**Hand-over after the customer visit: servo motor for indexing tables and feed rolls**

The customer builds packaging lines and needs a three-phase permanent-magnet servo motor with a keyed shaft, resolver feedback and no brake. The loads are heavy, and a light rotor makes the axis hard to tune, so rotor inertia must be at least 0.00075 kg m². We expect 5,000 motors a year.

**Ratings.** 6.5 Nm at stall, 19.8 Nm peak, 1.4 kW output, 3,500 rpm top speed. The drive is in place: 460 V, 4.4 A rms continuous, 15.3 A rms peak. Belts pull sideways at the middle of the shaft end with 863 N at 1,000 rpm or 598 N at 3,000 rpm, for 20,000 hours.

**Fit.**
- Flange to IEC 60072 FF115: four 10 mm holes on a 115 mm circle, 95 j6 pilot at most 3 mm high.
- Shaft 19 k6, reaching 40 mm from the mounting face, with a 6 mm key and an M6 end thread.
- Two M23 right-angle sockets on top, power and signal, each turning through 180 degrees by hand.
- Some lines will add their own 20 x 52 x 7 shaft seal later. Leave a seat for it.

**Room.** With the sockets in any position: 250 mm behind the mounting face, 160 mm high, 150 mm wide. Below the sockets the body must pass a 110 mm square opening. Mass at most 7.5 kg.

**Surroundings.** Indoors, dusty but dry, 40 C, bolted to a 305 mm aluminium plate. IP50 without the shaft seal. Insulation distances to IEC 60664-1; rotor balance G2.5. The customer swaps motors without setting the drive again, so the feedback zero must be the same on every one.

**Our side.** We are a motor builder with winding, machining and assembly. Dedicated dies are acceptable at this volume. Assemblers must not have to thread leads blind.

---

**What the loads ask**

Stations are millimetres behind the mounting face.

1. **Belt pull.** It acts at station -20. With bearing centres at 15.5 and 164, the front bearing carries 863 × 184 / 148.5 = 1,070 N and the rear one 206 N.
2. **Heat.** At 2.0 ohm a phase cold, about 3.0 ohm hot, stall current loses 3 × 4.4² × 3.0 = 174 W. This must leave through the housing and flange.

**Torque and inertia inside a 110 mm opening**

3. **Active size.** A 98.3 mm square frame takes a 91 mm stator with a 54 mm bore. The stack is 76.5 mm long. On a 52.6 mm rotor, 6.5 Nm needs a shear of 6.5 / (2π × 0.0263² × 0.0765) = 20 kPa, reasonable without a fan.
4. **A disc for the inertia.** Core, magnets, plates and shaft give about 0.00044 kg m². One way to reach 0.00075 is a longer stack: core and magnets add 0.0000045 per millimetre, so it needs 69 mm more. Even after saving a 25 mm disc, the sockets would reach about 268 mm, past the 250 limit. A C45 steel disc of 69 x 25 mm adds 0.00043 in the space behind the stator.
5. **The disc sets the assembly direction.** At 69 mm it cannot pass the 54 mm bore, so the rotor enters from the rear.

**Smooth torque and full slots**

6. **Eight poles, twelve teeth, one coil to each tooth.** The end turns stand only 9 mm beyond the stack. Eight poles and twelve teeth cog every 15 degrees, so the three magnet rows are staggered by 5 degrees to cancel the main ripple.
7. **A stator that unrolls.** Winding through the 2.4 mm slot mouths would need a free lane for the nozzle, about 29 of each slot's 123 mm². The 57 mm² of copper would then have to fill 61% of the rest, too much for round wire. Instead each M400-50A sheet is a chain of twelve segments, with hinges about 0.7 mm thick at the rim. The bonded stack opens, is wound tooth by tooth and rolls shut.
8. **Turns.** Each coil has 65 turns of 0.75 mm wire, four coils in series to a phase. The estimate is 362 V between lines at 3,500 rpm cold, below the 460 V supply.
9. **Insulation.** Liners of aramid paper, a card for 220 C, stand 3.5 mm beyond the iron. With the 0.25 mm thickness, creepage is 3.75 mm against the 3.2 required.

**Holding the stator in aluminium that grows**

10. **Extruded housing between two cast shields.** A one-piece casting 149 mm deep would lose 2.6 mm a side to 1 degree of draft, against a 3.5 mm wall. Extruded 6063-T6 has none, and its corner channels clear the mounting screws.
11. **Shrink fit.** The interference is 0.16 mm, or 0.114 with the smallest stack in the widest bore. At 125 C the housing gains 91 × 11.5e-6 × 105 = 0.11 mm, so the worst pair is barely tight. A 3 mm pin in the stack's notch backs it up and sets the stator's angle.

**A rotor that keeps its angle**

12. **Core.** Two 4 mm rods pass through three packs of identical sheets and set the stagger. Brass plates close the ends without shunting the magnets and take the balancing weights.
13. **Magnets.** At 3,500 rpm each 9.2 g magnet pulls with 0.0092 × 0.024 × 366² = 30 N on about 410 mm² of glue, under 0.1 MPa. A 0.3 mm glass band holds it if the glue fails, since 8 × 30 / (2π × 25.4 × 0.3) = 5 MPa is little for cured glass tape, and leaves a 0.7 mm running gap.

**Shaft and bearings**

14. **Front bearing.** A 6304 enters from the front through the seal's 52 mm seat, so one bore serves both. A circlip holds it, and its outer ring is bonded because the aluminium seat grows when hot. With a 15.9 kN rating, life is (15,900 / 1,070)³ million turns, or 55,000 hours at 1,000 rpm; the 3,000 rpm case gives the same.
15. **Rear bearing.** A 6203 slides against a wave spring, so heat growth does not load the balls. The spring presses with (2.0 - 0.9) × 110 = 121 N as drawn. It goes solid after 0.5 mm, while the disc still has 1 mm left to the rear hub.
16. **Shaft.** C45 steel. At the 19.5 mm relief under the front bearing's rear edge, 29 Nm of bending gives 40 MPa. Peak torque gives about 27 MPa of shear where the drive keyway leaves 15.5 mm. Tripled for notches, these are 120 and 81 MPa, under the roughly 200 and 120 that C45 endures in reversed bending and torsion.

**One feedback zero, and no blind wiring**

17. **Angle chain.** Pins and dowels tie magnets, shaft, stator and shields together. The resolver turns 4 degrees each way under a spring clamp, so its zero is set with the rotor held by direct current.
18. **Leads.** A moulded guard keeps the stator's five leads off the disc. They end in two headers that stand through windows in the rear shield. The sockets' leads pass down the swivels' centres, where they can twist, and end in keyed plugs and an earth lug.
19. **Sealing.** O-rings seal both shields and both sockets; a sponge gasket seals the cover.

**Making, at 5,000 a year**

- Shields and cover: die-cast A380. The shields are turned on bearing seats and spigots; draft runs along the shaft.
- Housing: extruded, sawn, bored in one chucking so that spigot seats and stator seat share an axis.
- Sheets: progressive dies. The stator stack is ground outside; the rotor packs are reamed.
- Guard and tooth insulators: moulded PPS-GF40, for the winding's heat.
- Liners, separators and cover gasket: die-cut.
- Shaft: turned, milled, then ground between centres. Disc: turned and broached.
- Balance plates: stamped brass C260, reamed. Resolver clamp: stamped spring steel.
- Tie bolts: headed and rolled to order, since 160 mm is not a standard M4 length.
- Bought: bearings, resolver, sockets, magnets, wire, thermistors, connectors, seals, keys, pins and standard screws.

**Assembly**

1. Bond and unroll the stator stack, insulate and wind it, roll it shut, add separators and thermistors, impregnate.
2. Draw the leads through the guard and fit the headers in the open.
3. Press the pin and dowels into the housing, heat it to 180 C and drop in the stator, its notch over the pin.
4. Shrink the bare core onto the shaft, then add magnets, band and disc. Magnetise, balance, and press on the rear bearing.
5. Screw on the front shield with its bearing. Guide the rotor in from the rear, backing the bearing's inner ring.
6. Draw on the rear shield with four tie bolts.
7. Fit resolver and sockets, connect, set the zero, close the cover.

For service, the cover exposes resolver, plugs and earth screw. With a hood off, a straight driver reaches that socket's four flange screws.

**Check against the brief**

- Stall 6.5 Nm and peak 19.8 Nm: to be tested. Estimates are 6.7 and 20.3 Nm hot, only about 3% in hand.
- 1.4 kW: to be tested; an estimated 5.9 Nm at 2,250 rpm gives 1,390 W, which is 1.4 kW within the estimate's rounding. Torque falls to about 3.8 Nm at 3,500 rpm.
- 3,500 rpm on 460 V: to be tested.
- Inertia: met, 0.00087 kg m².
- Belt pull for 20,000 hours: met on bearing fatigue and shaft stress; grease life to be tested.
- Flange, pilot, shaft end and sockets: met. Four 10 mm holes lie on 115 mm; the 95 j6 pilot is 2.8 mm high; the 19 k6 shaft reaches 40 mm, with 6 mm key and M6 thread; both sockets turn 180 degrees.
- Seal seat: met, with 7.6 mm of straight bore ahead of the circlip groove.
- Room: met. Sockets reach 224 mm back and 131 mm across at their worst angles; height is 139 mm. The limits are 250, 150 and 160.
- Body opening: met, 98.6 mm over the labels.
- Mass: met, 6.4 kg of 7.5.
- 40 C: to be tested. The winding should settle at 140 to 150 C, close to the 155 C thermistors. If they trip, or torque falls short, the stack must be lengthened.
- IP50: to be tested.
- IEC 60664-1 creepage: met from winding to iron, 3.75 mm; to be tested at the connectors. Clearance for a 4 kV impulse is 3.0 mm: met round the front end turns, with 3.2 mm of air; still to be shown at the connectors.
- G2.5: to be tested on every rotor.
- Same feedback zero: to be tested after setting.
- No blind threading: met; the widest plug, 12.0 mm across its chamfered corners, drops through the 13 mm swivel.

Weak spots still open: the shrink fit leans on its pin at the worst tolerances and full heat. Pin and housing wall must be shown to carry peak torque, 19.8 / 0.045 = 440 N, or the interference must grow. A hard inward push moves the shaft 0.5 mm, so hubs should be drawn on with the M6 thread. We must ask the customer whether he can do so; if not, the front bearing's inner ring must be secured on the shaft.

design.py (build123d, millimetres) builds the pieces and their assembly, and ends with product, the parts list, where each made piece names the folder of its shop programs. Its other words: bodies: what moves as one, the first standing still; joins: how the copies of a body hold; joints: a tree, each at 0 in the pose drawn; holds_by: the pair that keeps a setting, or hand, or load; flexible: thin and springy; stops: copies that meet at the end of a range; cables: drawn only; order: each copy with the way it comes from, and how far; show: about six seconds of the product at work; stands: false if it is held, hung or bolted down; mounted: what a wall, door or bench holds; carries: the load of its use; yearly: how many are made in a year; spec: the ratings, loads, sizes and flows of such a product; drives: what moves each axis; tools: tool points with their payload; tolerances: datums, sizes and fits that matter, by piece. Part 1 of 2:

FILE: design.py
"""Medium-inertia brushless servo motor: 115 mm bolt circle, three stacks, resolver, two M23 swivel sockets.

Pieces that lie about the shaft are built with z along it, toward the rear, and y upward.
A station is a distance behind the mounting face.
"""

from math import cos, degrees, hypot, radians, sin, sqrt, tan

from build123d import *


# Frame and flange, IEC 60072 FF115
frame = 98.3
half = frame / 2
bolt_circle, bolt_hole = 115, 10
pilot_d, pilot_h = 95, 2.8
pilot_band = [-0.009, 0.013]  # j6
ear_r = 7
flange_t = 10.2
housing_end, shield_end, motor_end = 159, 194, 201

# Die castings
draft, core_draft = tan(radians(1)), tan(radians(3))
stock, joint_stock = 0.5, 0.8
lead_in, cast_r = 0.5, 0.5

# Front shield
recess_d, recess_floor = 84.6, 6
boss_d, boss_top = 60, -2.3  # left as cast, 1 behind the shaft's shoulder, so that a wide hub seats clear of it
rib_w, rib_top, rib_blend = 18.5, -0.6, 0.8
lug_d, lug_top = 64, -1.9
ejector_d, ejector_r, ejector_side, ejector_depth = 5.5, 37, 4.3, 0.2
pocket_r, pocket_floor = 4, 6
relief_r, relief_depth, relief_from, relief_to = 44.7, 1.4, 23, 38
web_t = 3.5
hub_d, hub_end, hub_hole = 61, 25.5, 45
rib_core_from, rib_core_to, ear_core_from, ear_core_to, core_half_angle = 32, 39, 44.2, 48.3, 10  # cored from behind
front_spigot_d, rear_spigot_d, spigot_h, spigot_wall, rear_spigot_wall, spigot_play = 86, 92, 5, 3.4, 2.6, 0.04
dowel_d, dowel_l, dowel_hole, dowel_hole_l = 3, 12, 3.1, 7  # a dowel clocks each shield, and enters before the spigot does
front_dowel, rear_dowel = (12, -46), (20, 45.6)
cord, groove_w, groove_depth, groove_at = 1.5, 2, 1.17, 1.4  # O-rings and their grooves
screw_out, screw_side = 45, 26
side_screws = [(u * screw_out, v * screw_side) for u in (1, -1) for v in (1, -1)]
tie_bolts = [(u * screw_side, v * screw_out) for u in (1, -1) for v in (1, -1)]
side_screw_l, tie_bolt_l, tie_shank_d, tie_rolled_l = 16, 160, 3.55, 16

# Front bearing 6304 and circlip DIN 472; the bore in front of them takes a 20 x 52 x 7 lip seal
front_bore, front_od, front_w, front_at = 20, 52, 15, 8
front_inner_d, front_outer_d = 28.4, 44.4
clip_t, clip_groove_d, clip_groove_w, clip_b = 2, 55, 2.15, 4.7
clip_eye_r, clip_eye_d, clip_gap = 23.3, 2.5, 14

# Housing
housing_l = housing_end - flange_t
rib_out, rib_in, band_half, side_groove_floor = 30.5, 21.7, 10.8, 44
channel_r, channel_fillet, top_edge_r, rib_edge_r = 49, 3, 2, 0.8
raw_bore, tie_hole, side_thread_l = 85, 4.6, 14
bore_relief_w, bore_relief_depth = 2, 0.4  # at the stator's shoulder
end_room_d, front_seat_l = 89, 7  # 3.2 of air round the front end turns

# Rear shield, from its joint face
shield_l = shield_end - housing_end
lip_t = 3.5
body_r = 47.4
platform_half = 36
cheek_half, cheek_r, cheek_top, cheek_low_end = 48.5, 4.3, 20.7, 24.5
wedge_half, wedge_foot = 11.5, 15
skirt_t = 3.1
foot_l = 15  # the lower tie bolts' bosses
room_r, room_half, room_top = 42.1, 31, 42.3
rear_hub_d, rear_hub_front, rear_hub_hole = 47, -1.5, 31
window_from, window_to, window_margin = 36.2, 42.5, 1.6  # the stator's headers stand through two windows
clamp_circle, clamp_boss_d, clamp_angles = 47, 8, (30, 150, 270)
web_rib_t, web_rib_h = 3, 11
earth_r, earth_boss_d, earth_top, earth_thread_l = 32.5, 8, 13, 8.5
tie_thread_l, small_thread_l = 8.2, 7.5
cover_screws = [(u * x, y) for u in (1, -1) for x, y in ((44, 16), (45, -13))]  # they line up one way only

# Rear cover and gasket
gasket_t, gasket_gap, gasket_w = 2, 1.3, 3.05  # self-adhesive closed-cell silicone sponge, squeezed by 35%
cover_t, cover_ear_r, cover_lip_h, cover_lip_t, cover_play = 2.3, 3.2, 2, 2, 0.2

# Stator
sheet_t, pack_sheets, packs = 0.5, 51, 3
sheets = pack_sheets * packs
pack_l, stack_l = pack_sheets * sheet_t, sheets * sheet_t
stack_at = 39
stack_end = stack_at + stack_l
stator_d, stator_bore = 91, 54
shrink_fit = 0.16  # 0.125 in the widest H7 bore; the housing gains 0.11 on the stack at 125 C, and goes on at 180 C
teeth, tooth_w, tip_back, slot_floor, slot_mouth, slot_r = 12, 8, 28.3, 40.2, 2.4, 0.55
tooth_pitch = 360 / teeth
hinge_at, hinge_hole, tongue_r, tongue_w, tongue_h, lance_w = 44.5, 0.8, 42.9, 1.6, 0.6, 0.02  # the joints between the segments
notch_w, notch_floor = 3.1, 43.9  # runs over the housing's pin, which clocks the stator and backs up the shrink fit
stator_pin_d, stator_pin_l, stator_pin_at, stator_pin_r = 3, 5, 108, 44.1  # under the rating label
peg_at, peg_hole, peg_l = 41.4, 2, 2.4
paper_t, flap_l, paper_play, paper_r = 0.25, 4.5, 0.03, 0.25
liner_proud = 3.5  # 3.75 of creepage from the wire to the iron; IEC 60664-1 asks 3.2
liner_l = stack_l + 2 * liner_proud
separator_from, separator_to = 29, 41.5
saddle_h, saddle_wall, flange_h, inner_wall, outer_wall, inner_w, outer_w, insulator_foot = liner_proud, 1.5, 9.5, 1.2, 1.3, 12, 19.6, 42.9
end_turn_h = 5.5
coil_l = stack_l + 2 * (saddle_h + end_turn_h)
coil_end = stack_end + saddle_h + end_turn_h

# Lead guard and the internal plugs
guard_play, guard_end_play, guard_t, guard_rim_t, guard_panel_t, guard_draft = 0.1, 0.3, 1.3, 1.6, 1.6, tan(radians(0.55))
guard_l = housing_end - spigot_h - guard_end_play - stack_end
guard_r, guard_hole, guard_baffle_at, guard_lip_h, guard_tab_l = 35.3, 56, 13, 3, 3
gate_sunk, gate_pad_w = 0.6, 12  # the gate lies on a flat, so that a vestige of 0.5 clears the housing's bore
guard_flat = stator_d / 2 - guard_play - gate_sunk
header_r, header_h, header_inside, header_outside, barb = 39.3, 4.6, 4.5, 11.5, 0.4
power_header, sensor_header = (60, 12), (120, 7)  # angle and width
headers = (power_header, sensor_header)
plug_l, plug_nose_l, plug_wall, plug_play = 6, 5, 0.8, 0.05
power_pitch, sensor_pitch, resolver_pitch = 3.5, 2.5, 1.5

# Rotor
poles, stagger = 8, 5
core_d, pole_rib_w, pole_rib_h = 45, 1.2, 0.7
magnet_t, magnet_edge, magnet_l, magnet_angle = 3.5, 1.4, 25.4, 41
band_t = 0.3
plate_d, plate_t, plate_holes = 51, 4, 8
rod_d, rod_l, rod_r, rod_hole = 4, 85, 17.25, 4.1  # two rods through the packs set their stagger
rod_fit = 0.02  # m6 in P7: the rods hold both plates, whose brass outgrows the shaft when hot
core_pin_d, core_pin_l, core_pin_at, core_pin_proud, plate_notch_w, plate_notch_top = 3, 6, 37.3, 1.5, 3.2, 14  # clocks the core on the shaft
disc_d, disc_l, disc_at, disc_chamfer, disc_lead_in = 69, 25, 131, 0.8, 0.3
press_fit, lead_play = 0.04, 0.1  # behind each tight seat lies a free length that guides its hub
disc_seat_l = 16  # the key's flanks have the disc 5 before it reaches this seat
disc_key_w, disc_key_depth, disc_key_l, disc_key_at = 6, 3.5, 20, 145.5  # DIN 6885 A
key_fit, hub_key_play, keyway_play = 0.025, 0.05, 0.2  # h9 keys, P9 in the shaft, D10 in the disc

# Shaft; its end is IEC 60072 19 k6 x 40 with a DIN 6885 key and a DIN 332 D M6 centre
end_d, end_l, shoulder_at = 19, 40, -3.3
key_w, key_l, key_depth, key_cutter_d = 6, 25, 3.5, 32
key_angle = 76
end_thread, end_thread_l, end_drill_l, end_sink_d = 6, 16, 21, 9.6
collar_d, core_seat_d, disc_seat_d = 28, 24, 22
collar_end = stack_at - plate_t
rear_bore, rear_od, rear_w, rear_at, rear_inner_d = 17, 40, 12, 158, 24.4  # bearing 6203
end_fit, bearing_fit, seat_play = 0.008, 0.007, 0.02  # k6 on the shaft's end, k5 on its journals, H7 in the shields
relief_w, relief_deep = 1.5, 0.25  # at each ground shoulder
neck_d, tail_thread, tail_relief_d, tail_relief_w, tail_centre_d, shaft_end = 14, 8, 6.6, 2, 3.2, 196.5
# The wave spring goes solid after 0.5 and stops an inward thrust, while disc and tail still run free
wave_od, wave_id, wave_t, waves, wave_room, wave_free = 39.4, 33, 0.4, 4, 0.9, 2  # 110 N/mm; heat and the bearings' play widen its room

# Resolver, size 15
resolver_at, resolver_l, resolver_d, resolver_neck_d, resolver_flange = 175, 16, 37, 33.5, 6.5
resolver_bore, resolver_rotor_d, resolver_gap = 10, 20.4, 0.3
resolver_end = resolver_at + resolver_l
resolver_pin_d, resolver_pin_l, resolver_pin_at, resolver_pin_proud = 2, 4, 179, 0.9  # keys its rotor to the shaft
resolver_header_angle, resolver_header_w, resolver_header_h, resolver_header_r = 180, 11, 8, 23  # its keyway points at the header when the drive key is upright
clamp_t, clamp_od, clamp_id, clamp_tab_w, clamp_tab_r = 0.8, 56, 38.4, 4, 17.1
clamp_tab_turn = 63  # from each screw, clear of the header's notch
clamp_bite = 0.5  # the tabs press with 65 to 100 N, and the three hold 1.4 Nm
trim_play = 1.5  # beside the header: 4 degrees each way to set the zero
tail_nut_h = 4
lug_t, lock_washer_t = 0.8, 0.5

# M23 swivel sockets, from the platform and the swivel's axis
socket_at, socket_side, socket_h = 178.5, 20.3, 27.6
socket_hole, socket_screw_pitch, socket_thread_l = 16, 19.8, 4.9
base_w, base_t, base_h = 27, 4, 9.5
neck_od, lead_way = 23.2, 13
hood_d, hood_top, hood_front, hood_back = 25.6, 13.3, -23, 12.4
seam_at, seam_angle = 6.7, 42  # the hood parts from the elbow on a slope, which passes the barrel's axis there
hood_ribs, hood_rib_w, hood_rib_h = (-15.5, -11.5), 1, 0.3
hood_screw_at, hood_screw_l, hood_screw_sunk = 7.4, 10, 0.2
post_d, post_top, post_thread_l = 5.2, 9, 7  # the elbow's tapped post
mouth_at, barrel_d, barrel_collar_d = -44, 23, 25.4
insert_d, insert_back = 17, -19
power_face, feedback_face = -30, -32.5
power_pins = [(3.05, 5), (-3.05, 5), (5.8, -0.4), (-5.8, -0.4)]
power_blanks = [(0, -1.5), (0, -6), (3.6, -4.8), (-3.6, -4.8), (0, 2)]
feedback_places = [(-6.2 * sin(radians(a)), 6.2 * cos(radians(a))) for a in (360 / 11 * (k + 0.5) for k in range(11))]
feedback_places += [(-3.2 * sin(radians(a)), 3.2 * cos(radians(a))) for a in range(0, 360, 72)] + [(0, 0)]
feedback_pins = [feedback_places[n - 1] for n in (1, 2, 3, 4, 5, 6, 13, 14)]
pin_back = insert_back + 3
swivel = 180

# Labels
label_t = 0.15
warning_l, warning_h, warning_at = 35.5, 20, 141.3

low = (Align.CENTER, Align.CENTER, Align.MIN)


def polar(r, angle):
    return r * cos(radians(angle)), r * sin(radians(angle))


def outline(points, plane=Plane.XY):
    """A closed outline through corners (u, v) or (u, v, radius)."""
    with BuildSketch(plane) as sketch:
        Polygon(*[p[:2] for p in points], align=None)
        for u, v, r in (p for p in points if len(p) == 3):
            fillet(sketch.vertices().sort_by_distance((u, v, 0))[0], r)
    return sketch.sketch


def half_section(points):
    """An outline of (radius, z), to be revolved about z."""
    return outline(points, Plane.XZ)


def ring_section(inner_d, outer_d, z0, z1):
    return half_section([(inner_d / 2, z0), (outer_d / 2, z0), (outer_d / 2, z1), (inner_d / 2, z1)])


def sector(inner_r, outer_r, start, end, corner_r, z, grow=0):
    """A piece of a ring between two angles, with round corners."""
    a, b = (start + end) / 2, (end - start) / 2
    apex = -grow / sin(radians(b))
    with BuildSketch(Plane.XY.offset(z)) as sketch:
        Circle(outer_r + grow)
        Circle(inner_r - grow, mode=Mode.SUBTRACT)
        x, y = polar(2 * outer_r, b)
        Polygon((apex, 0), (apex + x, -y), (apex + x, y), align=None, rotation=a, mode=Mode.INTERSECT)
        fillet(sketch.vertices(), corner_r + grow)
    return sketch.sketch


def corners(sketch):
    """The places where two edges of an outline meet at an angle."""
    ends = [(edge @ t, edge % t) for edge in sketch.edges() for t in (0, 1)]
    ways = lambda vertex: [way for point, way in ends if (point - Vector(vertex)).length < 1e-4]
    return [vertex for vertex in sketch.vertices() if Vector.cross(*ways(vertex)[:2]).length > 0.02]


def core(floor, mouth):
    """What a die's core takes out of a casting: drafted between two outlines, and rounded at its floor."""
    with BuildPart() as pocket:
        loft([floor, mouth], ruled=True)
        level = floor.vertices()[0].Z
        fillet(pocket.edges().filter_by_position(Axis.Z, level - 0.01, level + 0.01), cast_r)
    return pocket.part


def tapped_section(d, pitch, thread_l, drill_l):
    """A blind tapped hole that goes down from z = 0, with its drill's point."""
    drill = (d - pitch) / 2
    return half_section([(0, 0), (d / 2, 0), (d / 2, -thread_l), (drill, -thread_l), (drill, -drill_l), (0, -drill_l - drill * tan(radians(20)))])


def tapped_hole(d, pitch, thread_l):
    with BuildPart() as hole:
        revolve(tapped_section(d, pitch, thread_l, thread_l + 2 * pitch), Axis.Z)
    return hole.part


def blind_hole(d, depth):
    """It goes down from z = 0, and ends in its drill's point."""
    with BuildPart() as hole:
        revolve(half_section([(0, 0), (d / 2, 0), (d / 2, -depth), (0, -depth - d / 2 * tan(radians(20)))]), Axis.Z)
    return hole.part


# ---------------------------------------------------------------- front shield

def screw_pocket(z):
    """The edge pocket round a screw's head, as wide as its draft makes it at z."""
    r = pocket_r + (pocket_floor - z) * core_draft
    top, far = screw_side + r, half + 3
    apex = screw_out - r * (1 + sqrt(2))
    flare = half - 1.2
    return outline([(apex, top, r), (far, top - (far - apex)), (far, top + far - flare), (flare, top, 2)], Plane.XY.offset(z))


def cast_front_shield():
    back, front = flange_t + joint_stock, -pilot_h - stock
    web_back, spigot_end = recess_floor + web_t, flange_t + spigot_h + stock
    spigot_in = front_spigot_d / 2 - spigot_wall
    recess_l, bore_l = recess_floor + pilot_h, front_at + front_w - front
    with BuildPart() as pocket_pair:
        add(core(screw_pocket(pocket_floor), screw_pocket(front - 1)))
        add(core(*[sector(relief_r, half + 1, relief_from, relief_to, 1.2, z, (relief_depth - pilot_h - z) * 0.2) for z in (relief_depth - pilot_h, front - 0.2)]))
        mirror(about=Plane.XZ)
    with BuildPart() as rib:
        loft([outline([(27, -w), (43.5, -w), (43.5, w), (27, w)], Plane.XY.offset(z))
              for z, w in ((rib_top, rib_w / 2), (recess_floor + 1, rib_w / 2 + (recess_floor + 1 - rib_top) * core_draft))], ruled=True)
        loft([sector(28, lug_d / 2, -16, 16, 0.8, z, g) for z, g in ((lug_top, 0), (rib_top + 0.5, 0.2))], ruled=True)
        with Locations((ejector_r, ejector_side, rib_top), (ejector_r, -ejector_side, rib_top)):
            Cylinder(ejector_d / 2, 2 * ejector_depth, mode=Mode.SUBTRACT)
    with BuildPart() as casting:
        with BuildSketch(Plane.XY.offset(back)):
            RectangleRounded(frame, frame, ear_r)
        shrink = (back + stock) * draft
        with BuildSketch(Plane.XY.offset(-stock)):
            RectangleRounded(frame - 2 * shrink, frame - 2 * shrink, ear_r - shrink)
        loft(ruled=True)
        # pilot and spigot
        revolve(half_section([(0, front), (pilot_d / 2 + 0.4, front), (pilot_d / 2 + 0.55, 0), (front_spigot_d / 2 + 0.7, back - 1),
                              (front_spigot_d / 2 + 0.4, spigot_end), (0, spigot_end)]), Axis.Z)
        revolve(half_section([(0, back), (hub_d / 2, back), (hub_d / 2 - 0.7, hub_end, 1), (0, hub_end)]), Axis.Z)
        # recess in front, channel behind the web
        revolve(half_section([(0, boss_top), (0, front - 0.5), (recess_d / 2 + core_draft, front - 0.5), (recess_d / 2 - recess_l * core_draft, recess_floor, 1.5),
                              (boss_d / 2 + recess_l * core_draft, recess_floor, 1.5), (boss_d / 2, boss_top)]),
                Axis.Z, mode=Mode.SUBTRACT)
        revolve(half_section([(hub_d / 2 + 0.5, web_back, 1.2), (spigot_in - 0.4, web_back, 1.2), (spigot_in + 0.7, hub_end + 1),
                              (hub_d / 2 - 0.7, hub_end + 1)]), Axis.Z, mode=Mode.SUBTRACT)
        with PolarLocations(0, 4, start_angle=45):
            add(rib.part)
        for angle in range(45, 360, 90):
            for way in (1, -1):
                middle = Rot(0, 0, angle) * Pos((boss_d + recess_d) / 4, way * rib_w / 2, recess_floor / 2)
                flank = casting.faces().sort_by_distance(middle.position)[0]
                fillet([edge for edge in flank.edges() if (edge @ 0.5).Z > 0], rib_blend)
        for angle in range(45, 360, 90):
            for inner, outer, floor, mouth in ((rib_core_from, rib_core_to, rib_top + web_t, web_back + 0.5), (ear_core_from, ear_core_to, web_t, back + 0.1)):
                add(core(*[sector(inner, outer, angle - core_half_angle, angle + core_half_angle, 1.5, z, g) for z, g in ((floor, -0.5), (mouth, 0))]), mode=Mode.SUBTRACT)
        # cored bearing bore and bolt holes
        revolve(half_section([(0, front - 1), (front_od / 2 - 0.25, front - 1), (front_od / 2 - 0.25 - bore_l * 1.5 * draft, front_at + front_w - stock, 0.8),
                              (hub_hole / 2 - 0.4, front_at + front_w - stock), (hub_hole / 2 - 0.6, hub_end + 1), (0, hub_end + 1)]), Axis.Z, mode=Mode.SUBTRACT)
        with Locations((0, 0, -1)), PolarLocations(bolt_circle / 2, 4, start_angle=45):
            Cone(bolt_hole / 2 - 0.25, bolt_hole / 2 - 0.85, back + 2, align=low, mode=Mode.SUBTRACT)
        with PolarLocations(0, 4):
            add(pocket_pair.part, mode=Mode.SUBTRACT)
    return casting.part


def spigot_cut(d, z, way):
    """What the lathe takes off a joint face at z and its spigot, which points along way: lead-in and O-ring groove included."""
    r = (d - spigot_play) / 2
    steps = [(75, 0), (r, 0), (r, groove_at), (r - groove_depth, groove_at), (r - groove_depth, groove_at + groove_w), (r, groove_at + groove_w),
             (r, spigot_h - lead_in), (r - lead_in, spigot_h), (r - spigot_wall - 1, spigot_h), (r - spigot_wall - 1, spigot_h + 2), (75, spigot_h + 2)]
    return half_section([(u, z + way * v) for u, v in steps])


def make_front_shield():
    bore, seat = (front_od + seat_play) / 2, front_at + front_w
    with BuildPart() as shield:
        add(cast_front_shield())
        revolve(spigot_cut(front_spigot_d, flange_t, 1), Axis.Z, mode=Mode.SUBTRACT)
        # mounting face, pilot, bearing bore and circlip groove
        revolve(half_section([(0, -5), (75, -5), (75, 0), (pilot_d / 2, 0), (pilot_d / 2, lead_in - pilot_h), (pilot_d / 2 - lead_in, -pilot_h),
                              (bore + lead_in + boss_top + pilot_h, -pilot_h), (bore, boss_top + lead_in), (bore, front_at - clip_groove_w), (clip_groove_d / 2, front_at - clip_groove_w),
                              (clip_groove_d / 2, front_at), (bore, front_at), (bore, seat), (hub_hole / 2, seat), (hub_hole / 2, hub_end + 1), (0, hub_end + 1)]),
                Axis.Z, mode=Mode.SUBTRACT)
        with PolarLocations(bolt_circle / 2, 4, start_angle=45):
            Cylinder(bolt_hole / 2, 3 * flange_t, mode=Mode.SUBTRACT)
        with Locations([(x, y, pocket_floor - 0.1) for x, y in side_screws + tie_bolts]):
            Cylinder(4.5 / 2, flange_t, align=low, mode=Mode.SUBTRACT)
        with Locations((*front_dowel, flange_t)):
            add(blind_hole(dowel_hole, dowel_hole_l), mode=Mode.SUBTRACT)
    return shield.part


# ---------------------------------------------------------------- housing

def frame_outline(grow=0):
    """The cross of the housing: four flats, and a channel at each corner for the mounting bolts."""
    with BuildSketch() as sketch:
        Circle(channel_r + grow)
        RectangleRounded(2 * (rib_out + grow), frame + 2 * grow, top_edge_r + grow)
        RectangleRounded(frame + 2 * grow, 2 * (rib_out + grow), rib_edge_r + grow)
        fillet(corners(sketch), channel_fillet - grow)
    return sketch.sketch


def housing_profile():
    with BuildSketch() as profile:
        add(frame_outline())
        slope = (rib_in - band_half) / (half - side_groove_floor)
        for u in (1, -1):
            for v in (1, -1):
                add(outline([(u * (half + 1), v * (band_half - slope)), (u * (half + 1), v * rib_in), (u * side_groove_floor, v * rib_in, 0.6)]), mode=Mode.SUBTRACT)
        fillet([p for p in profile.vertices() if abs(abs(p.X) - half) < 1e-4 and abs(abs(p.Y) - rib_in) < 1e-4], rib_edge_r)
        Circle(raw_bore / 2, mode=Mode.SUBTRACT)
        with Locations(tie_bolts):
            Circle(tie_hole / 2, mode=Mode.SUBTRACT)
    return profile.sketch


def housing_bore():
    """(radius, z) from the rear: seat of the rear spigot, seat of the stator down to its shoulder, room of the end turns, seat of the front spigot."""
    rear, seat, room, front = rear_spigot_d / 2, stator_d / 2, end_room_d / 2, front_spigot_d / 2
    shoulder, mouth = stack_at - flange_t, housing_l - spigot_h - 1
    return [(rear + lead_in, housing_l), (rear, housing_l - 2 * lead_in), (rear, mouth), (seat, mouth - 2), (seat, shoulder),
            (room, shoulder), (room, front_seat_l + room - front), (front, front_seat_l), (front, 2 * lead_in), (front + lead_in, 0)]


def make_housing():
    with BuildPart() as housing:
        extrude(housing_profile(), housing_l)
        revolve(half_section([(0, housing_l), *housing_bore(), (0, 0)]), Axis.Z, mode=Mode.SUBTRACT)
        revolve(ring_section(raw_bore, stator_d + 2 * bore_relief_depth, stack_at - flange_t, stack_at - flange_t + bore_relief_w), Axis.Z, mode=Mode.SUBTRACT)
        with Locations([Location((x, y, 0), (180, 0, 0)) for x, y in side_screws]):
            add(tapped_hole(4, 0.7, side_thread_l), mode=Mode.SUBTRACT)
        with Locations(Location((*front_dowel, 0), (180, 0, 0)), (*rear_dowel, housing_l)):
            add(blind_hole(dowel_d, dowel_hole_l), mode=Mode.SUBTRACT)
        with BuildSketch(Plane.YZ):
            with Locations((0, stator_pin_at - flange_t)):
                Circle(stator_pin_d / 2)
        extrude(amount=half, mode=Mode.SUBTRACT)
    return housing.part


# ---------------------------------------------------------------- rear shield

def room_outline(grow=0):
    """The rear shield's room, at its mouth: round, with a bay under the sockets."""
    with BuildSketch() as sketch:
        Circle(room_r + grow)
        with Locations((0, (room_top + grow) / 2)):
            RectangleRounded(2 * (room_half + grow), room_top + grow, max(2.5 + grow, 1))
        fillet(corners(sketch), 2)
    return sketch.sketch


def box_outline(x0, x1, y0, y1, r, z):
    return outline([(x0, y0, r), (x1, y0, r), (x1, y1, r), (x0, y1, r)], Plane.XY.offset(z))


def cheek_outline(z, thin, down):
    """The cheeks across the body, each with a skirt that runs on from the housing's lower rib."""
    out, top = cheek_half - thin, cheek_top - thin
    side = [(cheek_half - skirt_t + thin - 0.3, -top - 0.8, 0.8), (cheek_half - skirt_t + thin, -down, 0.8), (out, -down, 0.8), (out, top, cheek_r)]
    return outline(side + [(-x, y, r) for x, y, r in reversed(side)], Plane.XY.offset(z))


def window_outline(angle, width, z, grow):
    half_angle = degrees((width / 2 + window_margin) / header_r)
    return sector(window_from, window_to, angle - half_angle, angle + half_angle, 1.2, z, grow)


def drafted_boss(d, h):
    with BuildPart() as boss:
        Cone(d / 2 + h * 1.5 * draft, d / 2, h, align=low)
    return boss.part


def cast_rear_shield():
    front, back = -joint_stock, shield_l + stock
    taper = (back - front) * draft
    spigot_end, spigot_in = -spigot_h - stock, rear_spigot_d / 2 - rear_spigot_wall
    bearing_floor = rear_at + rear_w + wave_room - housing_end
    resolver_floor = resolver_at - housing_end
    hub_back = resolver_floor + resolver_flange - clamp_bite + stock
    top = half + 0.3
    with BuildPart() as casting:
        # lip, round body, platform, cheeks with their wedges, and the lower tie bolts' bosses
        loft([Plane.XY.offset(z) * frame_outline(g) for z, g in ((front, 0), (lip_t, -(lip_t - front) * draft))], ruled=True)
        loft([box_outline(-platform_half - g, platform_half + g, 20, top + taper + g - 0.3, 0.8, z) for z, g in ((front, 0.4), (lip_t, 0.3))], ruled=True)
        revolve(half_section([(0, front), (body_r, front), (body_r - 1.5 * taper, back), (0, back)]), Axis.Z)
        loft([box_outline(g - platform_half, platform_half - g, 20, top + taper - g, 1, z) for z, g in ((lip_t - 1, 0.05), (back, taper))], ruled=True)
        loft([cheek_outline(z, g, down) for z, g, down in ((lip_t - 0.5, 0, rib_out - 0.2), (back, taper, cheek_low_end))], ruled=True)
        loft([outline([(u * x, u * v * y) for u in (1, -1) for x, y, v in ((foot, wedge_foot, -1), (crest, side, -1), (crest, side, 1), (foot, wedge_foot, 1))], Plane.XY.offset(z))
              for z, foot, crest, side in ((lip_t - 0.5, cheek_half - 0.2, half - 0.1, wedge_half), (back - 0.6, cheek_half - taper - 0.2, cheek_half - taper - 0.05, wedge_foot - 1))], ruled=True)
        for u in (1, -1):
            loft([box_outline(u * screw_side - w, u * screw_side + w, -screw_out - w, -30, w - 0.5, z) for z, w in ((lip_t - 0.5, 4), (foot_l, 3.7))], ruled=True)
        # the room, and the hub with its bosses and ribs
        loft([Plane.XY.offset(z) * room_outline(g) for z, g in ((lip_t, -taper - 0.6), (lip_t + 0.8, -taper * 0.9), (back, 0))], ruled=True, mode=Mode.SUBTRACT)
        revolve(half_section([(0, lip_t - 1), (rear_hub_d / 2 + 2.4, lip_t - 1), (rear_hub_d / 2 + 0.6, lip_t + 1, 1.5), (rear_hub_d / 2 - 0.4, hub_back), (0, hub_back)]), Axis.Z)
        for angle in clamp_angles:
            with Locations((*polar(clamp_circle / 2, angle), lip_t - 1)):
                add(drafted_boss(clamp_boss_d, hub_back - lip_t + 1))
            loft([outline([(rear_hub_d / 2, -w), (room_r + 1, -w), (room_r + 1, w), (rear_hub_d / 2, w)], Plane.XY.offset(z).rotated((0, 0, angle)))
                  for z, w in ((lip_t - 1, web_rib_t / 2 + 0.3), (web_rib_h, web_rib_t / 2))], ruled=True)
        with Locations((earth_r, 0, lip_t - 1)):
            add(drafted_boss(earth_boss_d, earth_top - lip_t + 1))
        # spigot and the hub's nose
        revolve(half_section([(0, 0), (0, rear_hub_front - stock), (rear_hub_d / 2, rear_hub_front - stock), (rear_hub_d / 2 + 0.5, front, 1), (spigot_in - 0.3, front, cast_r),
                              (spigot_in, spigot_end), (rear_spigot_d / 2 + 0.4, spigot_end), (rear_spigot_d / 2 + 0.7, 0)]), Axis.Z)
        # cored seats and the windows for the headers
        revolve(half_section([(0, spigot_end), (rear_od / 2 - 0.15, spigot_end), (rear_od / 2 - 0.85, bearing_floor - stock, 0.8), (rear_hub_hole / 2 - 0.35, bearing_floor - stock),
                              (rear_hub_hole / 2 - 0.6, resolver_floor + stock), (resolver_d / 2 - 0.75, resolver_floor + stock, 0.8), (resolver_d / 2 - 0.3, hub_back + 1), (0, hub_back + 1)]),
                Axis.Z, mode=Mode.SUBTRACT)
        for header in headers:
            loft([window_outline(*header, front - 0.1, 0), window_outline(*header, lip_t + 0.1, 0.3)], ruled=True, mode=Mode.SUBTRACT)
    return casting.part


def platform_places(spacing=0):
    """On the platform: the two sockets' centres, or their eight screws."""
    steps = (-spacing / 2, spacing / 2) if spacing else (0,)
    return [(u * socket_side + a, half, socket_at - housing_end + b) for u in (1, -1) for a in steps for b in steps]


def make_rear_shield():
    bearing_floor = rear_at + rear_w + wave_room - housing_end
    resolver_floor = resolver_at - housing_end
    hub_back = resolver_floor + resolver_flange - clamp_bite
    bearing, resolver = (rear_od + seat_play) / 2, (resolver_d + seat_play) / 2
    with BuildPart() as shield:
        add(cast_rear_shield())
        revolve(spigot_cut(rear_spigot_d, 0, -1), Axis.Z, mode=Mode.SUBTRACT)
        # hub: both faces, the bearing's seat and the resolver's
        revolve(half_section([(0, rear_hub_front - 1), (30, rear_hub_front - 1), (30, rear_hub_front), (bearing + lead_in, rear_hub_front), (bearing, rear_hub_front + lead_in),
                              (bearing, bearing_floor), (rear_hub_hole / 2, bearing_floor), (rear_hub_hole / 2, resolver_floor), (resolver, resolver_floor),
                              (resolver, hub_back - lead_in), (resolver + lead_in, hub_back), (30, hub_back), (30, hub_back + 1), (0, hub_back + 1)]), Axis.Z, mode=Mode.SUBTRACT)
        # gasket face and platform
        split(bisect_by=Plane.XY.offset(shield_l), keep=Keep.BOTTOM)
        split(bisect_by=Plane.XZ.offset(-half), keep=Keep.TOP)
        with Locations([Location(p, (-90, 0, 0)) for p in platform_places()]):
            CounterSinkHole(socket_hole / 2, socket_hole / 2 + lead_in, depth=half - room_top + 5, counter_sink_angle=90)
        with Locations([Location(p, (-90, 0, 0)) for p in platform_places(socket_screw_pitch)]):
            add(tapped_hole(2.5, 0.45, socket_thread_l), mode=Mode.SUBTRACT)
        with Locations([Location((x, y, 0), (180, 0, 0)) for x, y in tie_bolts]):
            add(tapped_hole(4, 0.7, tie_thread_l), mode=Mode.SUBTRACT)
        with Locations(Location((*rear_dowel, 0), (180, 0, 0))):
            add(blind_hole(dowel_hole, dowel_hole_l), mode=Mode.SUBTRACT)
        with Locations([(x, y, shield_l) for x, y in cover_screws] + [(*polar(clamp_circle / 2, a), hub_back) for a in clamp_angles]):
            add(tapped_hole(3, 0.5, small_thread_l), mode=Mode.SUBTRACT)
        with Locations((earth_r, 0, earth_top)):
            add(tapped_hole(4, 0.7, earth_thread_l), mode=Mode.SUBTRACT)
    return shield.part


# ---------------------------------------------------------------- rear cover, from the rear shield's face

def cover_outline(grow=0):
    with BuildSketch() as sketch:
        add(room_outline(gasket_w + grow))
        with Locations(cover_screws):
            Circle(cover_ear_r + grow)
        fillet(corners(sketch), 2)
    return sketch.sketch


def cast_rear_cover():
    back, top = gasket_gap + cover_t, motor_end - shield_end
    dome, inside = room_r - cover_play, -cover_play - cover_lip_t
    with BuildPart() as casting:
        loft([Plane.XY.offset(z) * cover_outline(g) for z, g in ((gasket_gap, 0), (back, -0.15))], ruled=True)
        # the lip follows the room and its bay: it seats one way only, and keeps the gasket on its land
        loft([Plane.XY.offset(z) * room_outline(g - cover_play) for z, g in ((-cover_lip_h, -lead_in), (lead_in - cover_lip_h, -0.1), (gasket_gap, 0))], ruled=True)
        loft([Plane.XY.offset(z) * room_outline(inside + g) for z, g in ((-cover_lip_h - 1, 0), (gasket_gap, -0.35))], ruled=True, mode=Mode.SUBTRACT)
        # dome
        revolve(half_section([(0, back - 0.5), (dome, back - 0.5), (dome - 3, top, 2), (0, top)]), Axis.Z)
        revolve(half_section([(0, 0), (dome - 2.6, 0), (dome - 2.8, gasket_gap + 0.5), (dome - 4.2, top - cover_t, 2), (0, top - cover_t)]), Axis.Z, mode=Mode.SUBTRACT)
        # pads under the ears set the gasket's squeeze
        with BuildSketch():
            with Locations(cover_screws):
                Circle(cover_ear_r - 0.05)
            Circle(hypot(*cover_screws[0]) - 0.4, mode=Mode.SUBTRACT)
        extrude(amount=gasket_gap)
    return casting.part


def make_rear_cover():
    with BuildPart() as cover:
        add(cast_rear_cover())
        with Locations(cover_screws):
            Hole(3.4 / 2)
    return cover.part


def make_cover_gasket():
    with BuildPart() as gasket:
        with BuildSketch():
            add(room_outline(gasket_w))
            add(room_outline(), mode=Mode.SUBTRACT)
        extrude(amount=gasket_t)
    return gasket.part


# ---------------------------------------------------------------- stator

def slot_corners():
    """Half of a slot, from its mouth round the tooth that lies along x to the middle of its floor."""
    slope = tan(radians(tooth_pitch / 2))
    mouth = lambda x: (x, x * slope - slot_mouth / 2 / cos(radians(tooth_pitch / 2)))
    return [mouth(stator_bore / 2 - 2), mouth(tip_back), (tip_back, tooth_w / 2), (slot_floor, tooth_w / 2), (slot_floor, slot_floor * slope)]


def across_slot(point):
    """The same point on the slot's other side."""
    c, s = polar(1, tooth_pitch)
    return point[0] * c + point[1] * s, point[0] * s - point[1] * c


def slot_outline():
    start, lip, *corners, floor = slot_corners()
    side = [start, lip, *[(*p, slot_r) for p in corners]]
    return [*side, (*floor, slot_r), *[(*across_slot(p), *p[2:]) for p in reversed(side)]]


def joint_line():
    """The joint between two segments, as if its slot lay along x: a tongue and groove that ends in the hinge's relief hole."""
    return [(slot_floor, 0), (tongue_r - tongue_w / 2, 0), (tongue_r, tongue_h), (tongue_r + tongue_w / 2, 0), (hinge_at, 0)]


def make_stator_lamination():
    """Twelve segments, linked by thin hinges at the rim. The bonded stack is snapped open at one hinge, unrolled on the others,
    wound tooth by tooth and rolled shut again; the housing's shrink fit presses the joints together."""
    with BuildPart() as lamination:
        with BuildSketch():
            Circle((stator_d + shrink_fit) / 2)
            Circle(stator_bore / 2, mode=Mode.SUBTRACT)
            with PolarLocations(0, teeth):
                add(outline(slot_outline()), mode=Mode.SUBTRACT)
            with PolarLocations(peg_at, teeth):
                Circle(peg_hole / 2, mode=Mode.SUBTRACT)
            with Locations((stator_d / 2, 0)):
                RectangleRounded(stator_d - 2 * notch_floor, notch_w, 0.3, mode=Mode.SUBTRACT)
            with PolarLocations(hinge_at, teeth, start_angle=tooth_pitch / 2):
                Circle(hinge_hole / 2, mode=Mode.SUBTRACT)
            with PolarLocations(0, teeth, start_angle=tooth_pitch / 2):
                add(outline(joint_line() + [(x, y + lance_w) for x, y in reversed(joint_line())]), mode=Mode.SUBTRACT)
        extrude(amount=sheet_t)
    return lamination.part


def coil_side(x, inset):
    """Where a liner's flaps lie against the phase separator."""
    return x * tan(radians(tooth_pitch / 2)) - (paper_t / 2 + paper_play + inset) / cos(radians(tooth_pitch / 2))


def slot_walls(inset):
    """Where a liner lies against the tooth's tip, the slot's floor and the tooth's flank."""
    off = paper_play + inset
    return tip_back + off, slot_floor - off, tooth_w / 2 + off


def liner_corners(inset):
    """Round one side of a coil: inner flap, back of the tooth's tip, flank, slot's floor, outer flap."""
    inner, outer, flank = slot_walls(inset)
    run, lean = flap_l * cos(radians(tooth_pitch / 2)), inset * sin(radians(tooth_pitch / 2))
    side = lambda x: (x, coil_side(x, inset))
    return [side(tip_back + run + lean), side(inner), (inner, flank), (outer, flank), side(outer), side(slot_floor - run + lean)]


def make_slot_liner():
    """Aramid paper; its creased flaps are held open while the tooth is wound."""
    bent = lambda inset: [p if k in (0, 5) else (*p, paper_r + paper_t - inset) for k, p in enumerate(liner_corners(inset))]
    with BuildPart() as liner:
        extrude(outline(bent(0) + bent(paper_t)[::-1]), liner_l, dir=(0, 0, 1))
    return liner.part


def make_phase_separator():
    """Aramid paper between the two coils of a slot, over their whole length."""
    with BuildPart() as separator:
        with BuildSketch():
            RectangleRounded(separator_to - separator_from, coil_l, 0.5)
        extrude(amount=paper_t)
    return separator.part


def make_tooth_insulator():
    lean = flange_h * draft * 0.6
    with BuildPart() as insulator:
        with BuildSketch(Plane.YZ.offset(tip_back - 0.5)):
            add(outline([(-tooth_w / 2 + 0.05, 0), (tooth_w / 2 - 0.05, 0), (tooth_w / 2 - 0.1, saddle_h, 1.5), (-tooth_w / 2 + 0.1, saddle_h, 1.5)]))
        extrude(amount=slot_floor - tip_back + 1)
        for x0, x1, w in ((tip_back - inner_wall - 0.05, tip_back - 0.05, inner_w), (slot_floor + 0.05, slot_floor + outer_wall + 0.05, outer_w)):
            loft([box_outline(x0 + g, x1 - g, g - w / 2, w / 2 - g, 0.3, z) for z, g in ((0, 0), (flange_h, lean))], ruled=True)
        loft([box_outline(slot_floor + 0.5, insulator_foot - g, g - 2.5, 2.5 - g, 0.5, z) for z, g in ((0, 0), (outer_wall, 0.05))], ruled=True)
        with Locations((peg_at, 0, -peg_l)):
            Cone(peg_hole / 2 - 0.15, peg_hole / 2 - 0.03, peg_l, align=low)
        # the saddle is cored from below
        w = tooth_w / 2 - saddle_wall
        add(core(*[box_outline(tip_back + 0.3 + g, slot_floor - 0.3 - g, g - w, w - g, 1, z) for z, g in ((saddle_h - saddle_wall, 0.1), (0, 0))]), mode=Mode.SUBTRACT)
    return insulator.part


def make_coil():
    """65 turns of 0.75 mm wire, laid in rows on the open tooth that lies along x; there is room for 73."""
    (inner, outer, flank), corner = slot_walls(paper_t), paper_r + 0.1
    rows = ((inner, corner), (inner + corner, 0), (outer - corner, 0), (outer, corner))
    with BuildPart() as coil:
        for x, eased in rows:
            with BuildSketch(Plane.YZ.offset(x)):
                RectangleRounded(2 * (coil_side(x, paper_t) - eased), coil_l, end_turn_h)
        loft(ruled=True)
        for x, eased in rows:
            with BuildSketch(Plane.YZ.offset(x)):
                Rectangle(2 * (flank + eased), stack_l + 2 * (saddle_h + eased))
        loft(ruled=True, mode=Mode.SUBTRACT)
    return coil.part


def drafted_strip(y0, y1, height):
    """A section that stands on z = 0 and leans in with the guard's rim."""
    lean = height * guard_draft
    return outline([(y0, 0), (y1, 0), (y1 - lean, height), (y0 - lean, height)], Plane.YZ)


def make_lead_guard():
    """A ring-shaped trough, shut toward the rotor, that holds the stator's leads and carries their headers.
    It lies in the stator's seat, trapped between the stack and the rear spigot; its tab enters the stack's notch."""
    rim, panel, lip = stator_d / 2 - guard_play, guard_l - guard_panel_t, guard_l + guard_lip_h
    baffle, sleeve = guard_baffle_at + guard_t, guard_r + guard_t
    with BuildPart() as guard:
        revolve(half_section([(rim, 0), (rim - guard_l * guard_draft, guard_l, cast_r), (sleeve + 0.2, guard_l), (sleeve + 0.1, lip),
                              (guard_r + (lip - baffle) * guard_draft, lip), (guard_r, baffle, cast_r), (guard_hole / 2, baffle), (guard_hole / 2, guard_baffle_at),
                              (sleeve, guard_baffle_at, guard_t), (sleeve + (panel - guard_baffle_at) * guard_draft, panel),
                              (rim - guard_rim_t - panel * guard_draft, panel, cast_r), (rim - guard_rim_t, 0)]), Axis.Z)
        # the gate's flat, and a pad behind it that keeps the wall
        extrude(drafted_strip(guard_flat, rim + 1, guard_l), rim, both=True, mode=Mode.SUBTRACT)
        extrude(drafted_strip(guard_flat - guard_t, guard_flat - guard_t / 2, panel), gate_pad_w / 2, both=True)
        loft([box_outline(notch_floor + 0.15 + g, rim - 0.05 - g, g - notch_w / 2 + 0.1, notch_w / 2 - 0.1 - g, 0.3, z) for z, g in ((0, 0), (-guard_tab_l, 0.1))], ruled=True)
        with BuildSketch(Plane.XY.offset(panel)):
            for angle, width in headers:
                with PolarLocations(header_r, 1, start_angle=angle):
                    Rectangle(header_h + 2 * plug_play, width + 2 * plug_play)
        extrude(amount=guard_panel_t, mode=Mode.SUBTRACT)
    return guard.part


def plug_nose(width, play=0):
    """One corner is cut off, so that a plug enters one way only."""
    x, y = header_h / 2 - plug_wall + play, width / 2 - plug_wall + play
    return outline([(-x, -y), (x, -y), (x, y), (1 - x, y), (-x, y - 1)])


def plug_room(width):
    """What a header leaves free for its plug and the plug's latch, below its mouth at z = 0."""
    with BuildPart() as room:
        extrude(plug_nose(width, plug_play), plug_nose_l + 0.2, dir=(0, 0, -1))
        with Locations((-header_h / 2, 0, -plug_nose_l + 0.3)):
            Box(header_h, 2.4, 2.25, align=low)
    return room.part


def make_header(width):
    """A panel receptacle: its ears bear on the guard at z = 0, and two barbs catch behind it."""
    catch = -guard_panel_t - plug_play
    with BuildPart() as header:
        with Locations((0, 0, -header_inside)):
            Box(header_h, width, header_inside + header_outside, align=low)
        Box(header_h, width + 2.4, 1, align=low)
        extrude(outline([(-width / 2 - barb, catch), (-width / 2, catch - 2), (width / 2, catch - 2), (width / 2 + barb, catch)], Plane.YZ), 1.2, both=True)
        with Locations((0, 0, header_outside)):
            add(plug_room(width), mode=Mode.SUBTRACT)
    return header.part


def make_plug(width):
    """Its shoulder lies at z = 0."""
    flank = plug_wall - header_h / 2
    with BuildPart() as plug:
        Box(header_h, width - 0.6, plug_l, align=low)
        chamfer(plug.edges().filter_by(Axis.Z), 0.4)
        extrude(plug_nose(width), plug_nose_l, dir=(0, 0, -1))
        extrude(outline([(flank, 0.5 - plug_nose_l), (flank, 2.5 - plug_nose_l), (flank - barb, 2.5 - plug_nose_l)], Plane.XZ), 1, both=True)
    return plug.part


def make_sleeved_part(length, width, height):
    """A thermistor or a crimp in its flat insulating sleeve."""
    with BuildPart() as part:
        Box(width, length, height, align=low)
        fillet(part.edges().filter_by(Axis.Y), height * 0.35)
    return part.part


# ---------------------------------------------------------------- rotor

# Each pack takes the rods in another pair of holes, which staggers its ribs; opposite holes keep the sheet in balance
rod_angles = [360 / poles * k - stagger * (k - 1) for k in range(packs)]
plate_hole_angles = [a for a in range(0, 360, 360 // plate_holes) if a % 180 != 90]
disc_keyway_top = disc_seat_d / 2 - disc_key_depth + disc_key_w + keyway_play


def make_rotor_lamination():
    with BuildPart() as lamination:
        with BuildSketch():
            Circle(core_d / 2)
            with PolarLocations(core_d / 2, poles, start_angle=180 / poles):
                Rectangle(2 * pole_rib_h, pole_rib_w)
            Circle(core_seat_d / 2, mode=Mode.SUBTRACT)
            for angle in rod_angles:
                with PolarLocations(rod_r, 2, start_angle=angle):
                    Circle(rod_hole / 2, mode=Mode.SUBTRACT)
        extrude(amount=sheet_t)
    return lamination.part


def make_magnet():
    r, a = core_d / 2, magnet_angle / 2
    with BuildPart() as magnet:
        with BuildSketch():
            with BuildLine():
                ThreePointArc(polar(r, -a), (r, 0), polar(r, a))
                Line(polar(r, a), polar(r + magnet_edge, a))
                ThreePointArc(polar(r + magnet_edge, a), (r + magnet_t, 0), polar(r + magnet_edge, -a))
                Line(polar(r + magnet_edge, -a), polar(r, -a))
            make_face()
        extrude(amount=magnet_l, dir=(0, 0, 1))
    return magnet.part


def make_ring(inner_d, outer_d, length):
    with BuildPart() as ring:
        revolve(ring_section(inner_d, outer_d, 0, length), Axis.Z)
    return ring.part


def plate_notch():
    with BuildSketch() as notch:
        with Locations((0, plate_notch_top - plate_t / 2)):
            RectangleRounded(plate_notch_w, plate_t, 0.5)
    return notch.sketch


def make_balance_plate():
    """Both plates grip the rods in the two holes along x; their free holes take the balancing weights."""
    with BuildPart() as plate:
        Cylinder(plate_d / 2, plate_t, align=low)
        Hole(core_seat_d / 2)
        extrude(plate_notch(), plate_t, mode=Mode.SUBTRACT)
        with PolarLocations(rod_r, 2):
            Hole((rod_d - rod_fit) / 2)
        with Locations([polar(rod_r, a) for a in plate_hole_angles if a % 180]):
            Hole(rod_d / 2)
    return plate.part


def make_inertia_disc():
    with BuildPart() as disc:
        Cylinder(disc_d / 2, disc_l, align=low)
        Hole(disc_seat_d / 2)
        chamfer(disc.edges().filter_by(GeomType.CIRCLE).sort_by(SortBy.RADIUS)[-2:], disc_chamfer)
        chamfer(disc.edges().filter_by(GeomType.CIRCLE).sort_by(SortBy.RADIUS)[:2], disc_lead_in)
        with BuildSketch():
            Rectangle(disc_keyway_top, disc_key_w + hub_key_play, align=(Align.MIN, Align.CENTER))
        extrude(amount=disc_l, mode=Mode.SUBTRACT)
    return disc.part


def shaft_steps():
    """(diameter, from, to), from the front."""
    core_end, disc_seat_end, journal_end = stack_end + plate_t + 0.5, disc_at + disc_seat_l, rear_at + rear_w + 0.5
    tail = resolver_end - tail_relief_w - 0.5  # the nut stays on full thread
    return [(end_d + end_fit, -end_l, shoulder_at), (front_bore + bearing_fit, shoulder_at, front_at + front_w), (collar_d, front_at + front_w, collar_end),
            (core_seat_d + press_fit, collar_end, core_end), (core_seat_d - lead_play, core_end, disc_at),
            (disc_seat_d + press_fit, disc_at, disc_seat_end), (disc_seat_d - lead_play, disc_seat_end, rear_at),
            (rear_bore + bearing_fit, rear_at, journal_end), (neck_d, journal_end, resolver_at), (resolver_bore - 0.02, resolver_at, tail), (tail_thread, tail, shaft_end)]


tight_seats, rear_seats = (3, 5), (3, 5, 7, 9)  # steps of the core and the disc; of these, the rear bearing and the resolver

def step_chamfer(k):
    """(across, along)"""
    if k in tight_seats:
        return (press_fit + lead_play) / 2, lead_in
    return (0.8, 0.8) if k in (0, len(shaft_steps()) - 1) else (0.3, 0.3)


def shaft_contour():
    """(radius, z) from end to end; each step has a lead-in on the side away from the collar."""
    points = []
    for k, (d, start, end) in enumerate(shaft_steps()):
        r, (across, along) = d / 2, step_chamfer(k)
        points += [(r - across, start), (r, start + along)] if k <= 2 else [(r, start)]
        points += [(r, end)] if k < 2 else [(r, end - along)] if k in tight_seats else [(r, end - along), (r - across, end)]
    return points


def shaft_reliefs():
    """(root diameter, from, to) of the grooves at the shoulders."""
    steps = shaft_steps()
    ground = [(d - 2 * relief_deep, end - relief_w, end) for d, start, end in steps[:2]]
    ground += [(d - 2 * relief_deep, start, start + relief_w) for d, start, end in (steps[k] for k in rear_seats)]
    return [*ground, (tail_relief_d, steps[-1][1], steps[-1][1] + tail_relief_w)]


inner_key_angle = 90  # the disc's key and the two pins lie square to the drive key
shaft_pins = [(core_pin_d, core_pin_at, core_seat_d / 2 + core_pin_proud - core_pin_l),
              (resolver_pin_d, resolver_pin_at, resolver_bore / 2 + resolver_pin_proud - resolver_pin_l)]  # diameter, station, radius of its foot


def make_shaft():
    floor = end_d / 2 - key_depth
    with BuildPart() as shaft:
        revolve(half_section([(0, -end_l), *shaft_contour(), (0, shaft_end)]), Axis.Z)
        for root, start, end in shaft_reliefs():
            revolve(ring_section(root, root + 3, start, end), Axis.Z, mode=Mode.SUBTRACT)
        revolve(Location((0, 0, -end_l), (180, 0, 0)) * tapped_section(end_thread, 1, end_thread_l, end_drill_l), Axis.Z, mode=Mode.SUBTRACT)
        revolve(half_section([(0, -end_l), (end_sink_d / 2, -end_l), (0, -end_l + end_sink_d / 2 / tan(radians(30)))]), Axis.Z, mode=Mode.SUBTRACT)
        revolve(half_section([(0, shaft_end), (tail_centre_d / 2, shaft_end), (0, shaft_end - tail_centre_d / 2 / tan(radians(30)))]), Axis.Z, mode=Mode.SUBTRACT)
        # drive keyway, open at the end, with the cutter's round run-out
        with BuildSketch(Plane.XZ):
            SlotCenterPoint((floor + key_cutter_d / 2, -end_l), (floor + key_cutter_d / 2, key_l - end_l), key_cutter_d)
        extrude(amount=(key_w - key_fit) / 2, both=True, mode=Mode.SUBTRACT)
        with BuildSketch(Plane.XZ.offset(disc_key_depth - disc_seat_d / 2)):
            with Locations((0, disc_key_at)):
                SlotOverall(disc_key_l, disc_key_w - key_fit, rotation=90)
        extrude(amount=-2 * disc_key_depth, mode=Mode.SUBTRACT)
        for d, station, foot in shaft_pins:
            with Locations(Location((0, collar_d / 2, station), (-90, 0, 0))):
                add(blind_hole(d, collar_d / 2 - foot + 0.5), mode=Mode.SUBTRACT)
    return shaft.part


def make_drive_key():
    with BuildPart() as key:
        Box(key_w, key_w, key_l, align=(Align.MIN, Align.CENTER, Align.MIN))
        chamfer(key.edges().filter_by(Axis.Z), 0.3)
    return key.part


def make_round_ended_key(w, length):
    with BuildPart() as key:
        with BuildSketch(Plane.YZ):
            SlotOverall(length, w, rotation=90)
        extrude(amount=w)
        chamfer(key.faces().filter_by(Axis.X).edges(), 0.25)
    return key.part


def make_dowel(d, length):
    with BuildPart() as dowel:
        Cylinder(d / 2, length, align=low)
        chamfer(dowel.edges().filter_by(GeomType.CIRCLE), d / 10)
    return dowel.part


# ---------------------------------------------------------------- bearings, springs and resolver

def make_bearing_ring(inner_d, outer_d, width):
    with BuildPart() as ring:
        revolve(ring_section(inner_d, outer_d, 0, width), Axis.Z)
        chamfer(ring.edges().filter_by(GeomType.CIRCLE), 0.5)
    return ring.part


def raceway(inner_d, width, play=0):
    """The balls' track in the inner ring."""
    r, z = inner_d / 2, width / 2
    return half_section([(r - 1.4 + play, z - 1.2), (r + 0.6 + play, z - 3.6), (r + 0.6 + play, z + 3.6), (r - 1.4 + play, z + 1.2)])


def make_bearing_inner(bore, inner_d, width):
    with BuildPart() as ring:
        add(make_bearing_ring(bore, inner_d, width))
        revolve(raceway(inner_d, width), Axis.Z, mode=Mode.SUBTRACT)
    return ring.part


def make_bearing_outer(inner_d, lip_d, outer_d, width, recess):
    """The outer ring, with the room of balls and cage."""
    with BuildPart() as ring:
        add(make_bearing_ring(lip_d, outer_d, width))
        revolve(ring_section(inner_d + 0.1, lip_d + 2, recess, width - recess), Axis.Z)
        revolve(raceway(inner_d, width, 0.03), Axis.Z)
    return ring.part


def make_circlip():
    outer = clip_groove_d / 2
    with BuildPart() as clip:
        with BuildSketch():
            Circle(outer)
            with Locations((1, 0)):
                Circle(outer - clip_b + 1, mode=Mode.SUBTRACT)
            for way in (1, -1):
                with PolarLocations(clip_eye_r + 0.7, 1, start_angle=way * (clip_gap + 6)):
                    RectangleRounded(6.2, 6, 2.4)
            Polygon((0, 0), polar(60, -clip_gap), polar(60, clip_gap), align=None, mode=Mode.SUBTRACT)
            with Locations([polar(clip_eye_r, way * (clip_gap + 6.5)) for way in (1, -1)]):
                Circle(clip_eye_d / 2, mode=Mode.SUBTRACT)
        extrude(amount=clip_t)
    return clip.part


def make_wave_spring():
    """A split ring at its free height; its crests reach into the faces that it presses."""
    swing, step = (wave_free - wave_t) / 2, 30 / waves
    with BuildPart() as spring:
        loft([Rot(0, 0, a) * ring_section(wave_id, wave_od, z - wave_t / 2, z + wave_t / 2)
              for a, z in ((k * step, wave_room / 2 + swing * sin(radians(30 * k))) for k in range(1, 12 * waves))], ruled=True)
    return spring.part


def make_o_ring(bore):
    with BuildPart() as ring:
        Torus((bore + cord) / 2, cord / 2)
    return ring.part


def make_resolver_stator():
    bore, case = resolver_rotor_d / 2 + resolver_gap, resolver_neck_d / 2 - 1.7
    with BuildPart() as stator:
        revolve(half_section([(case, 0), (resolver_d / 2 - 0.3, 0), (resolver_d / 2, 0.3), (resolver_d / 2, resolver_flange), (resolver_neck_d / 2, resolver_flange),
                              (resolver_neck_d / 2, resolver_l), (case, resolver_l), (case, 12), (bore, 12), (bore, 4), (case, 4)]), Axis.Z)
    return stator.part


def make_resolver_rotor():
    bore, core = resolver_bore / 2, resolver_rotor_d / 2
    with BuildPart() as rotor:
        revolve(half_section([(bore, 0), (neck_d / 2, 0), (neck_d / 2, 4), (core, 4), (core, 12), (neck_d / 2, 12), (neck_d / 2, resolver_l), (bore, resolver_l)]), Axis.Z)
        Box(bore + resolver_pin_proud + keyway_play, resolver_pin_d + 0.03, resolver_l, align=(Align.MIN, Align.CENTER, Align.MIN), mode=Mode.SUBTRACT)
    return rotor.part


def resolver_mouth():
    """Where the plug meets the resolver's header; z points outward."""
    return Location((resolver_header_r, 0, resolver_flange + resolver_header_h - header_h / 2), (0, 90, 0))


def make_resolver_header():
    """It stands on the resolver's flange, and points along x."""
    with BuildPart() as header:
        with BuildSketch(Plane.XY.offset(resolver_flange)):
            Rectangle(resolver_header_r, resolver_header_w, align=(Align.MIN, Align.CENTER))
            Circle(resolver_neck_d / 2, mode=Mode.SUBTRACT)
        extrude(amount=resolver_header_h)
        with Locations(resolver_mouth()):
            add(plug_room(resolver_header_w), mode=Mode.SUBTRACT)
    return header.part


def make_winding(inner_d, outer_d):
    with BuildPart() as winding:
        revolve(ring_section(inner_d, outer_d, 0, 3), Axis.Z)
        fillet(winding.edges().filter_by(GeomType.CIRCLE), 0.8)
    return winding.part


def make_resolver_clamp():
    """A flat spring: a tab between each two screws rides up on the resolver's flange, and a notch flanks the resolver's header."""
    with BuildPart() as clamp:
        with BuildSketch() as blank:
            Circle(clamp_od / 2)
            Circle(clamp_id / 2, mode=Mode.SUBTRACT)
            with PolarLocations(clamp_tab_r + clamp_tab_w / 2, len(clamp_angles), start_angle=clamp_angles[0] + clamp_tab_turn):
                RectangleRounded(clamp_tab_w, clamp_tab_w, 1)
            with PolarLocations(resolver_header_r + 0.8 - clamp_tab_w, 1, start_angle=resolver_header_angle):
                RectangleRounded(2 * clamp_tab_w, resolver_header_w + 2 * trim_play, 1.5, mode=Mode.SUBTRACT)
            fillet(corners(blank.sketch_local), 0.5)
            with Locations([polar(clamp_circle / 2, a) for a in clamp_angles]):
                Circle(3.4 / 2, mode=Mode.SUBTRACT)
        extrude(amount=clamp_t)
    return clamp.part


def make_ring_lug():
    with BuildPart() as lug:
        Cylinder(4, lug_t, align=low)
        with Locations((5, 0)):
            Box(6, 3.4, lug_t, align=low)
        with Locations((8.5, 0, 1.7)):
            Cylinder(1.7, 5, rotation=(0, 90, 0))
        Hole(4.3 / 2, depth=1)
    return lug.part


# ---------------------------------------------------------------- M23 sockets: z is the swivel's axis, the mouth looks along -x

def along_barrel(points):
    """An outline of (x, radius), to be revolved about x."""
    return outline(points)


def make_socket_base():
    with BuildPart() as base:
        with BuildSketch():
            RectangleRounded(base_w, base_w, 2)
        extrude(amount=base_h)
        revolve(half_section([(base_w / 2 + 3.2, base_t), (base_w, base_t), (base_w, base_h + 1), (base_w / 2 - 0.5, base_h + 1), (base_w / 2 - 0.5, base_h), (base_w / 2 + 0.7, base_h - 0.6)]),
                Axis.Z, mode=Mode.SUBTRACT)
        with Locations((0, 0, base_t)), GridLocations(socket_screw_pitch, socket_screw_pitch, 2, 2):
            Cone(2.6, 3.3, base_h, align=low, mode=Mode.SUBTRACT)
            Cylinder(2.7 / 2, 3 * base_t, mode=Mode.SUBTRACT)
        revolve(half_section([(0, 0), (0, -1.5), (socket_hole / 2 - 0.4, -1.5), (socket_hole / 2 - 0.1, -1.2), (socket_hole / 2 - 0.1, 0)]), Axis.Z)
        revolve(ring_section(19 - 0.5, 19 + 2 * cord + 0.5, 0, groove_depth), Axis.Z, mode=Mode.SUBTRACT)
        # seat of the elbow with its retaining groove, and the slot that ends the swivel
        revolve(half_section([(0, -2), (lead_way / 2, -2), (lead_way / 2, 3), (9, 3), (9, 5), (8, 5), (8, base_h), (0, base_h)]), Axis.Z, mode=Mode.SUBTRACT)
        revolve(Rot(0, 0, -10) * ring_section(15, 20, base_h - 2.5, base_h), Axis.Z, swivel + 20, mode=Mode.SUBTRACT)
    return base.part


def under_seam():
    """All that lies on the elbow's side of the seam."""
    reach = neck_od / 2 + 2.5
    with BuildPart() as side:
        extrude(outline([(-reach, 0), (reach, 0), *[(x, socket_h + (x - seam_at) * tan(radians(seam_angle))) for x in (reach, -reach)]], Plane.XZ), hood_d, both=True)
    return side.part


def socket_neck(top):
    """Round, with a spine up its back."""
    with BuildPart() as neck:
        revolve(half_section([(0, base_h), (neck_od / 2, base_h), (neck_od / 2, top), (0, top)]), Axis.Z)
        loft([box_outline(7, hood_back + g, -w, w, 2, z) for z, g, w in ((base_h + 6, 1, 6.5), (socket_h + 8, 0.3, 4.5))], ruled=True)
    return neck.part


def socket_way():
    """The way of the leads up the swivel."""
    return half_section([(0, 0), (lead_way / 2, 0), (lead_way / 2, base_h + 1), (9.5, base_h + 5), (9.5, socket_h + 3), (6, socket_h + 8), (0, socket_h + 8)])
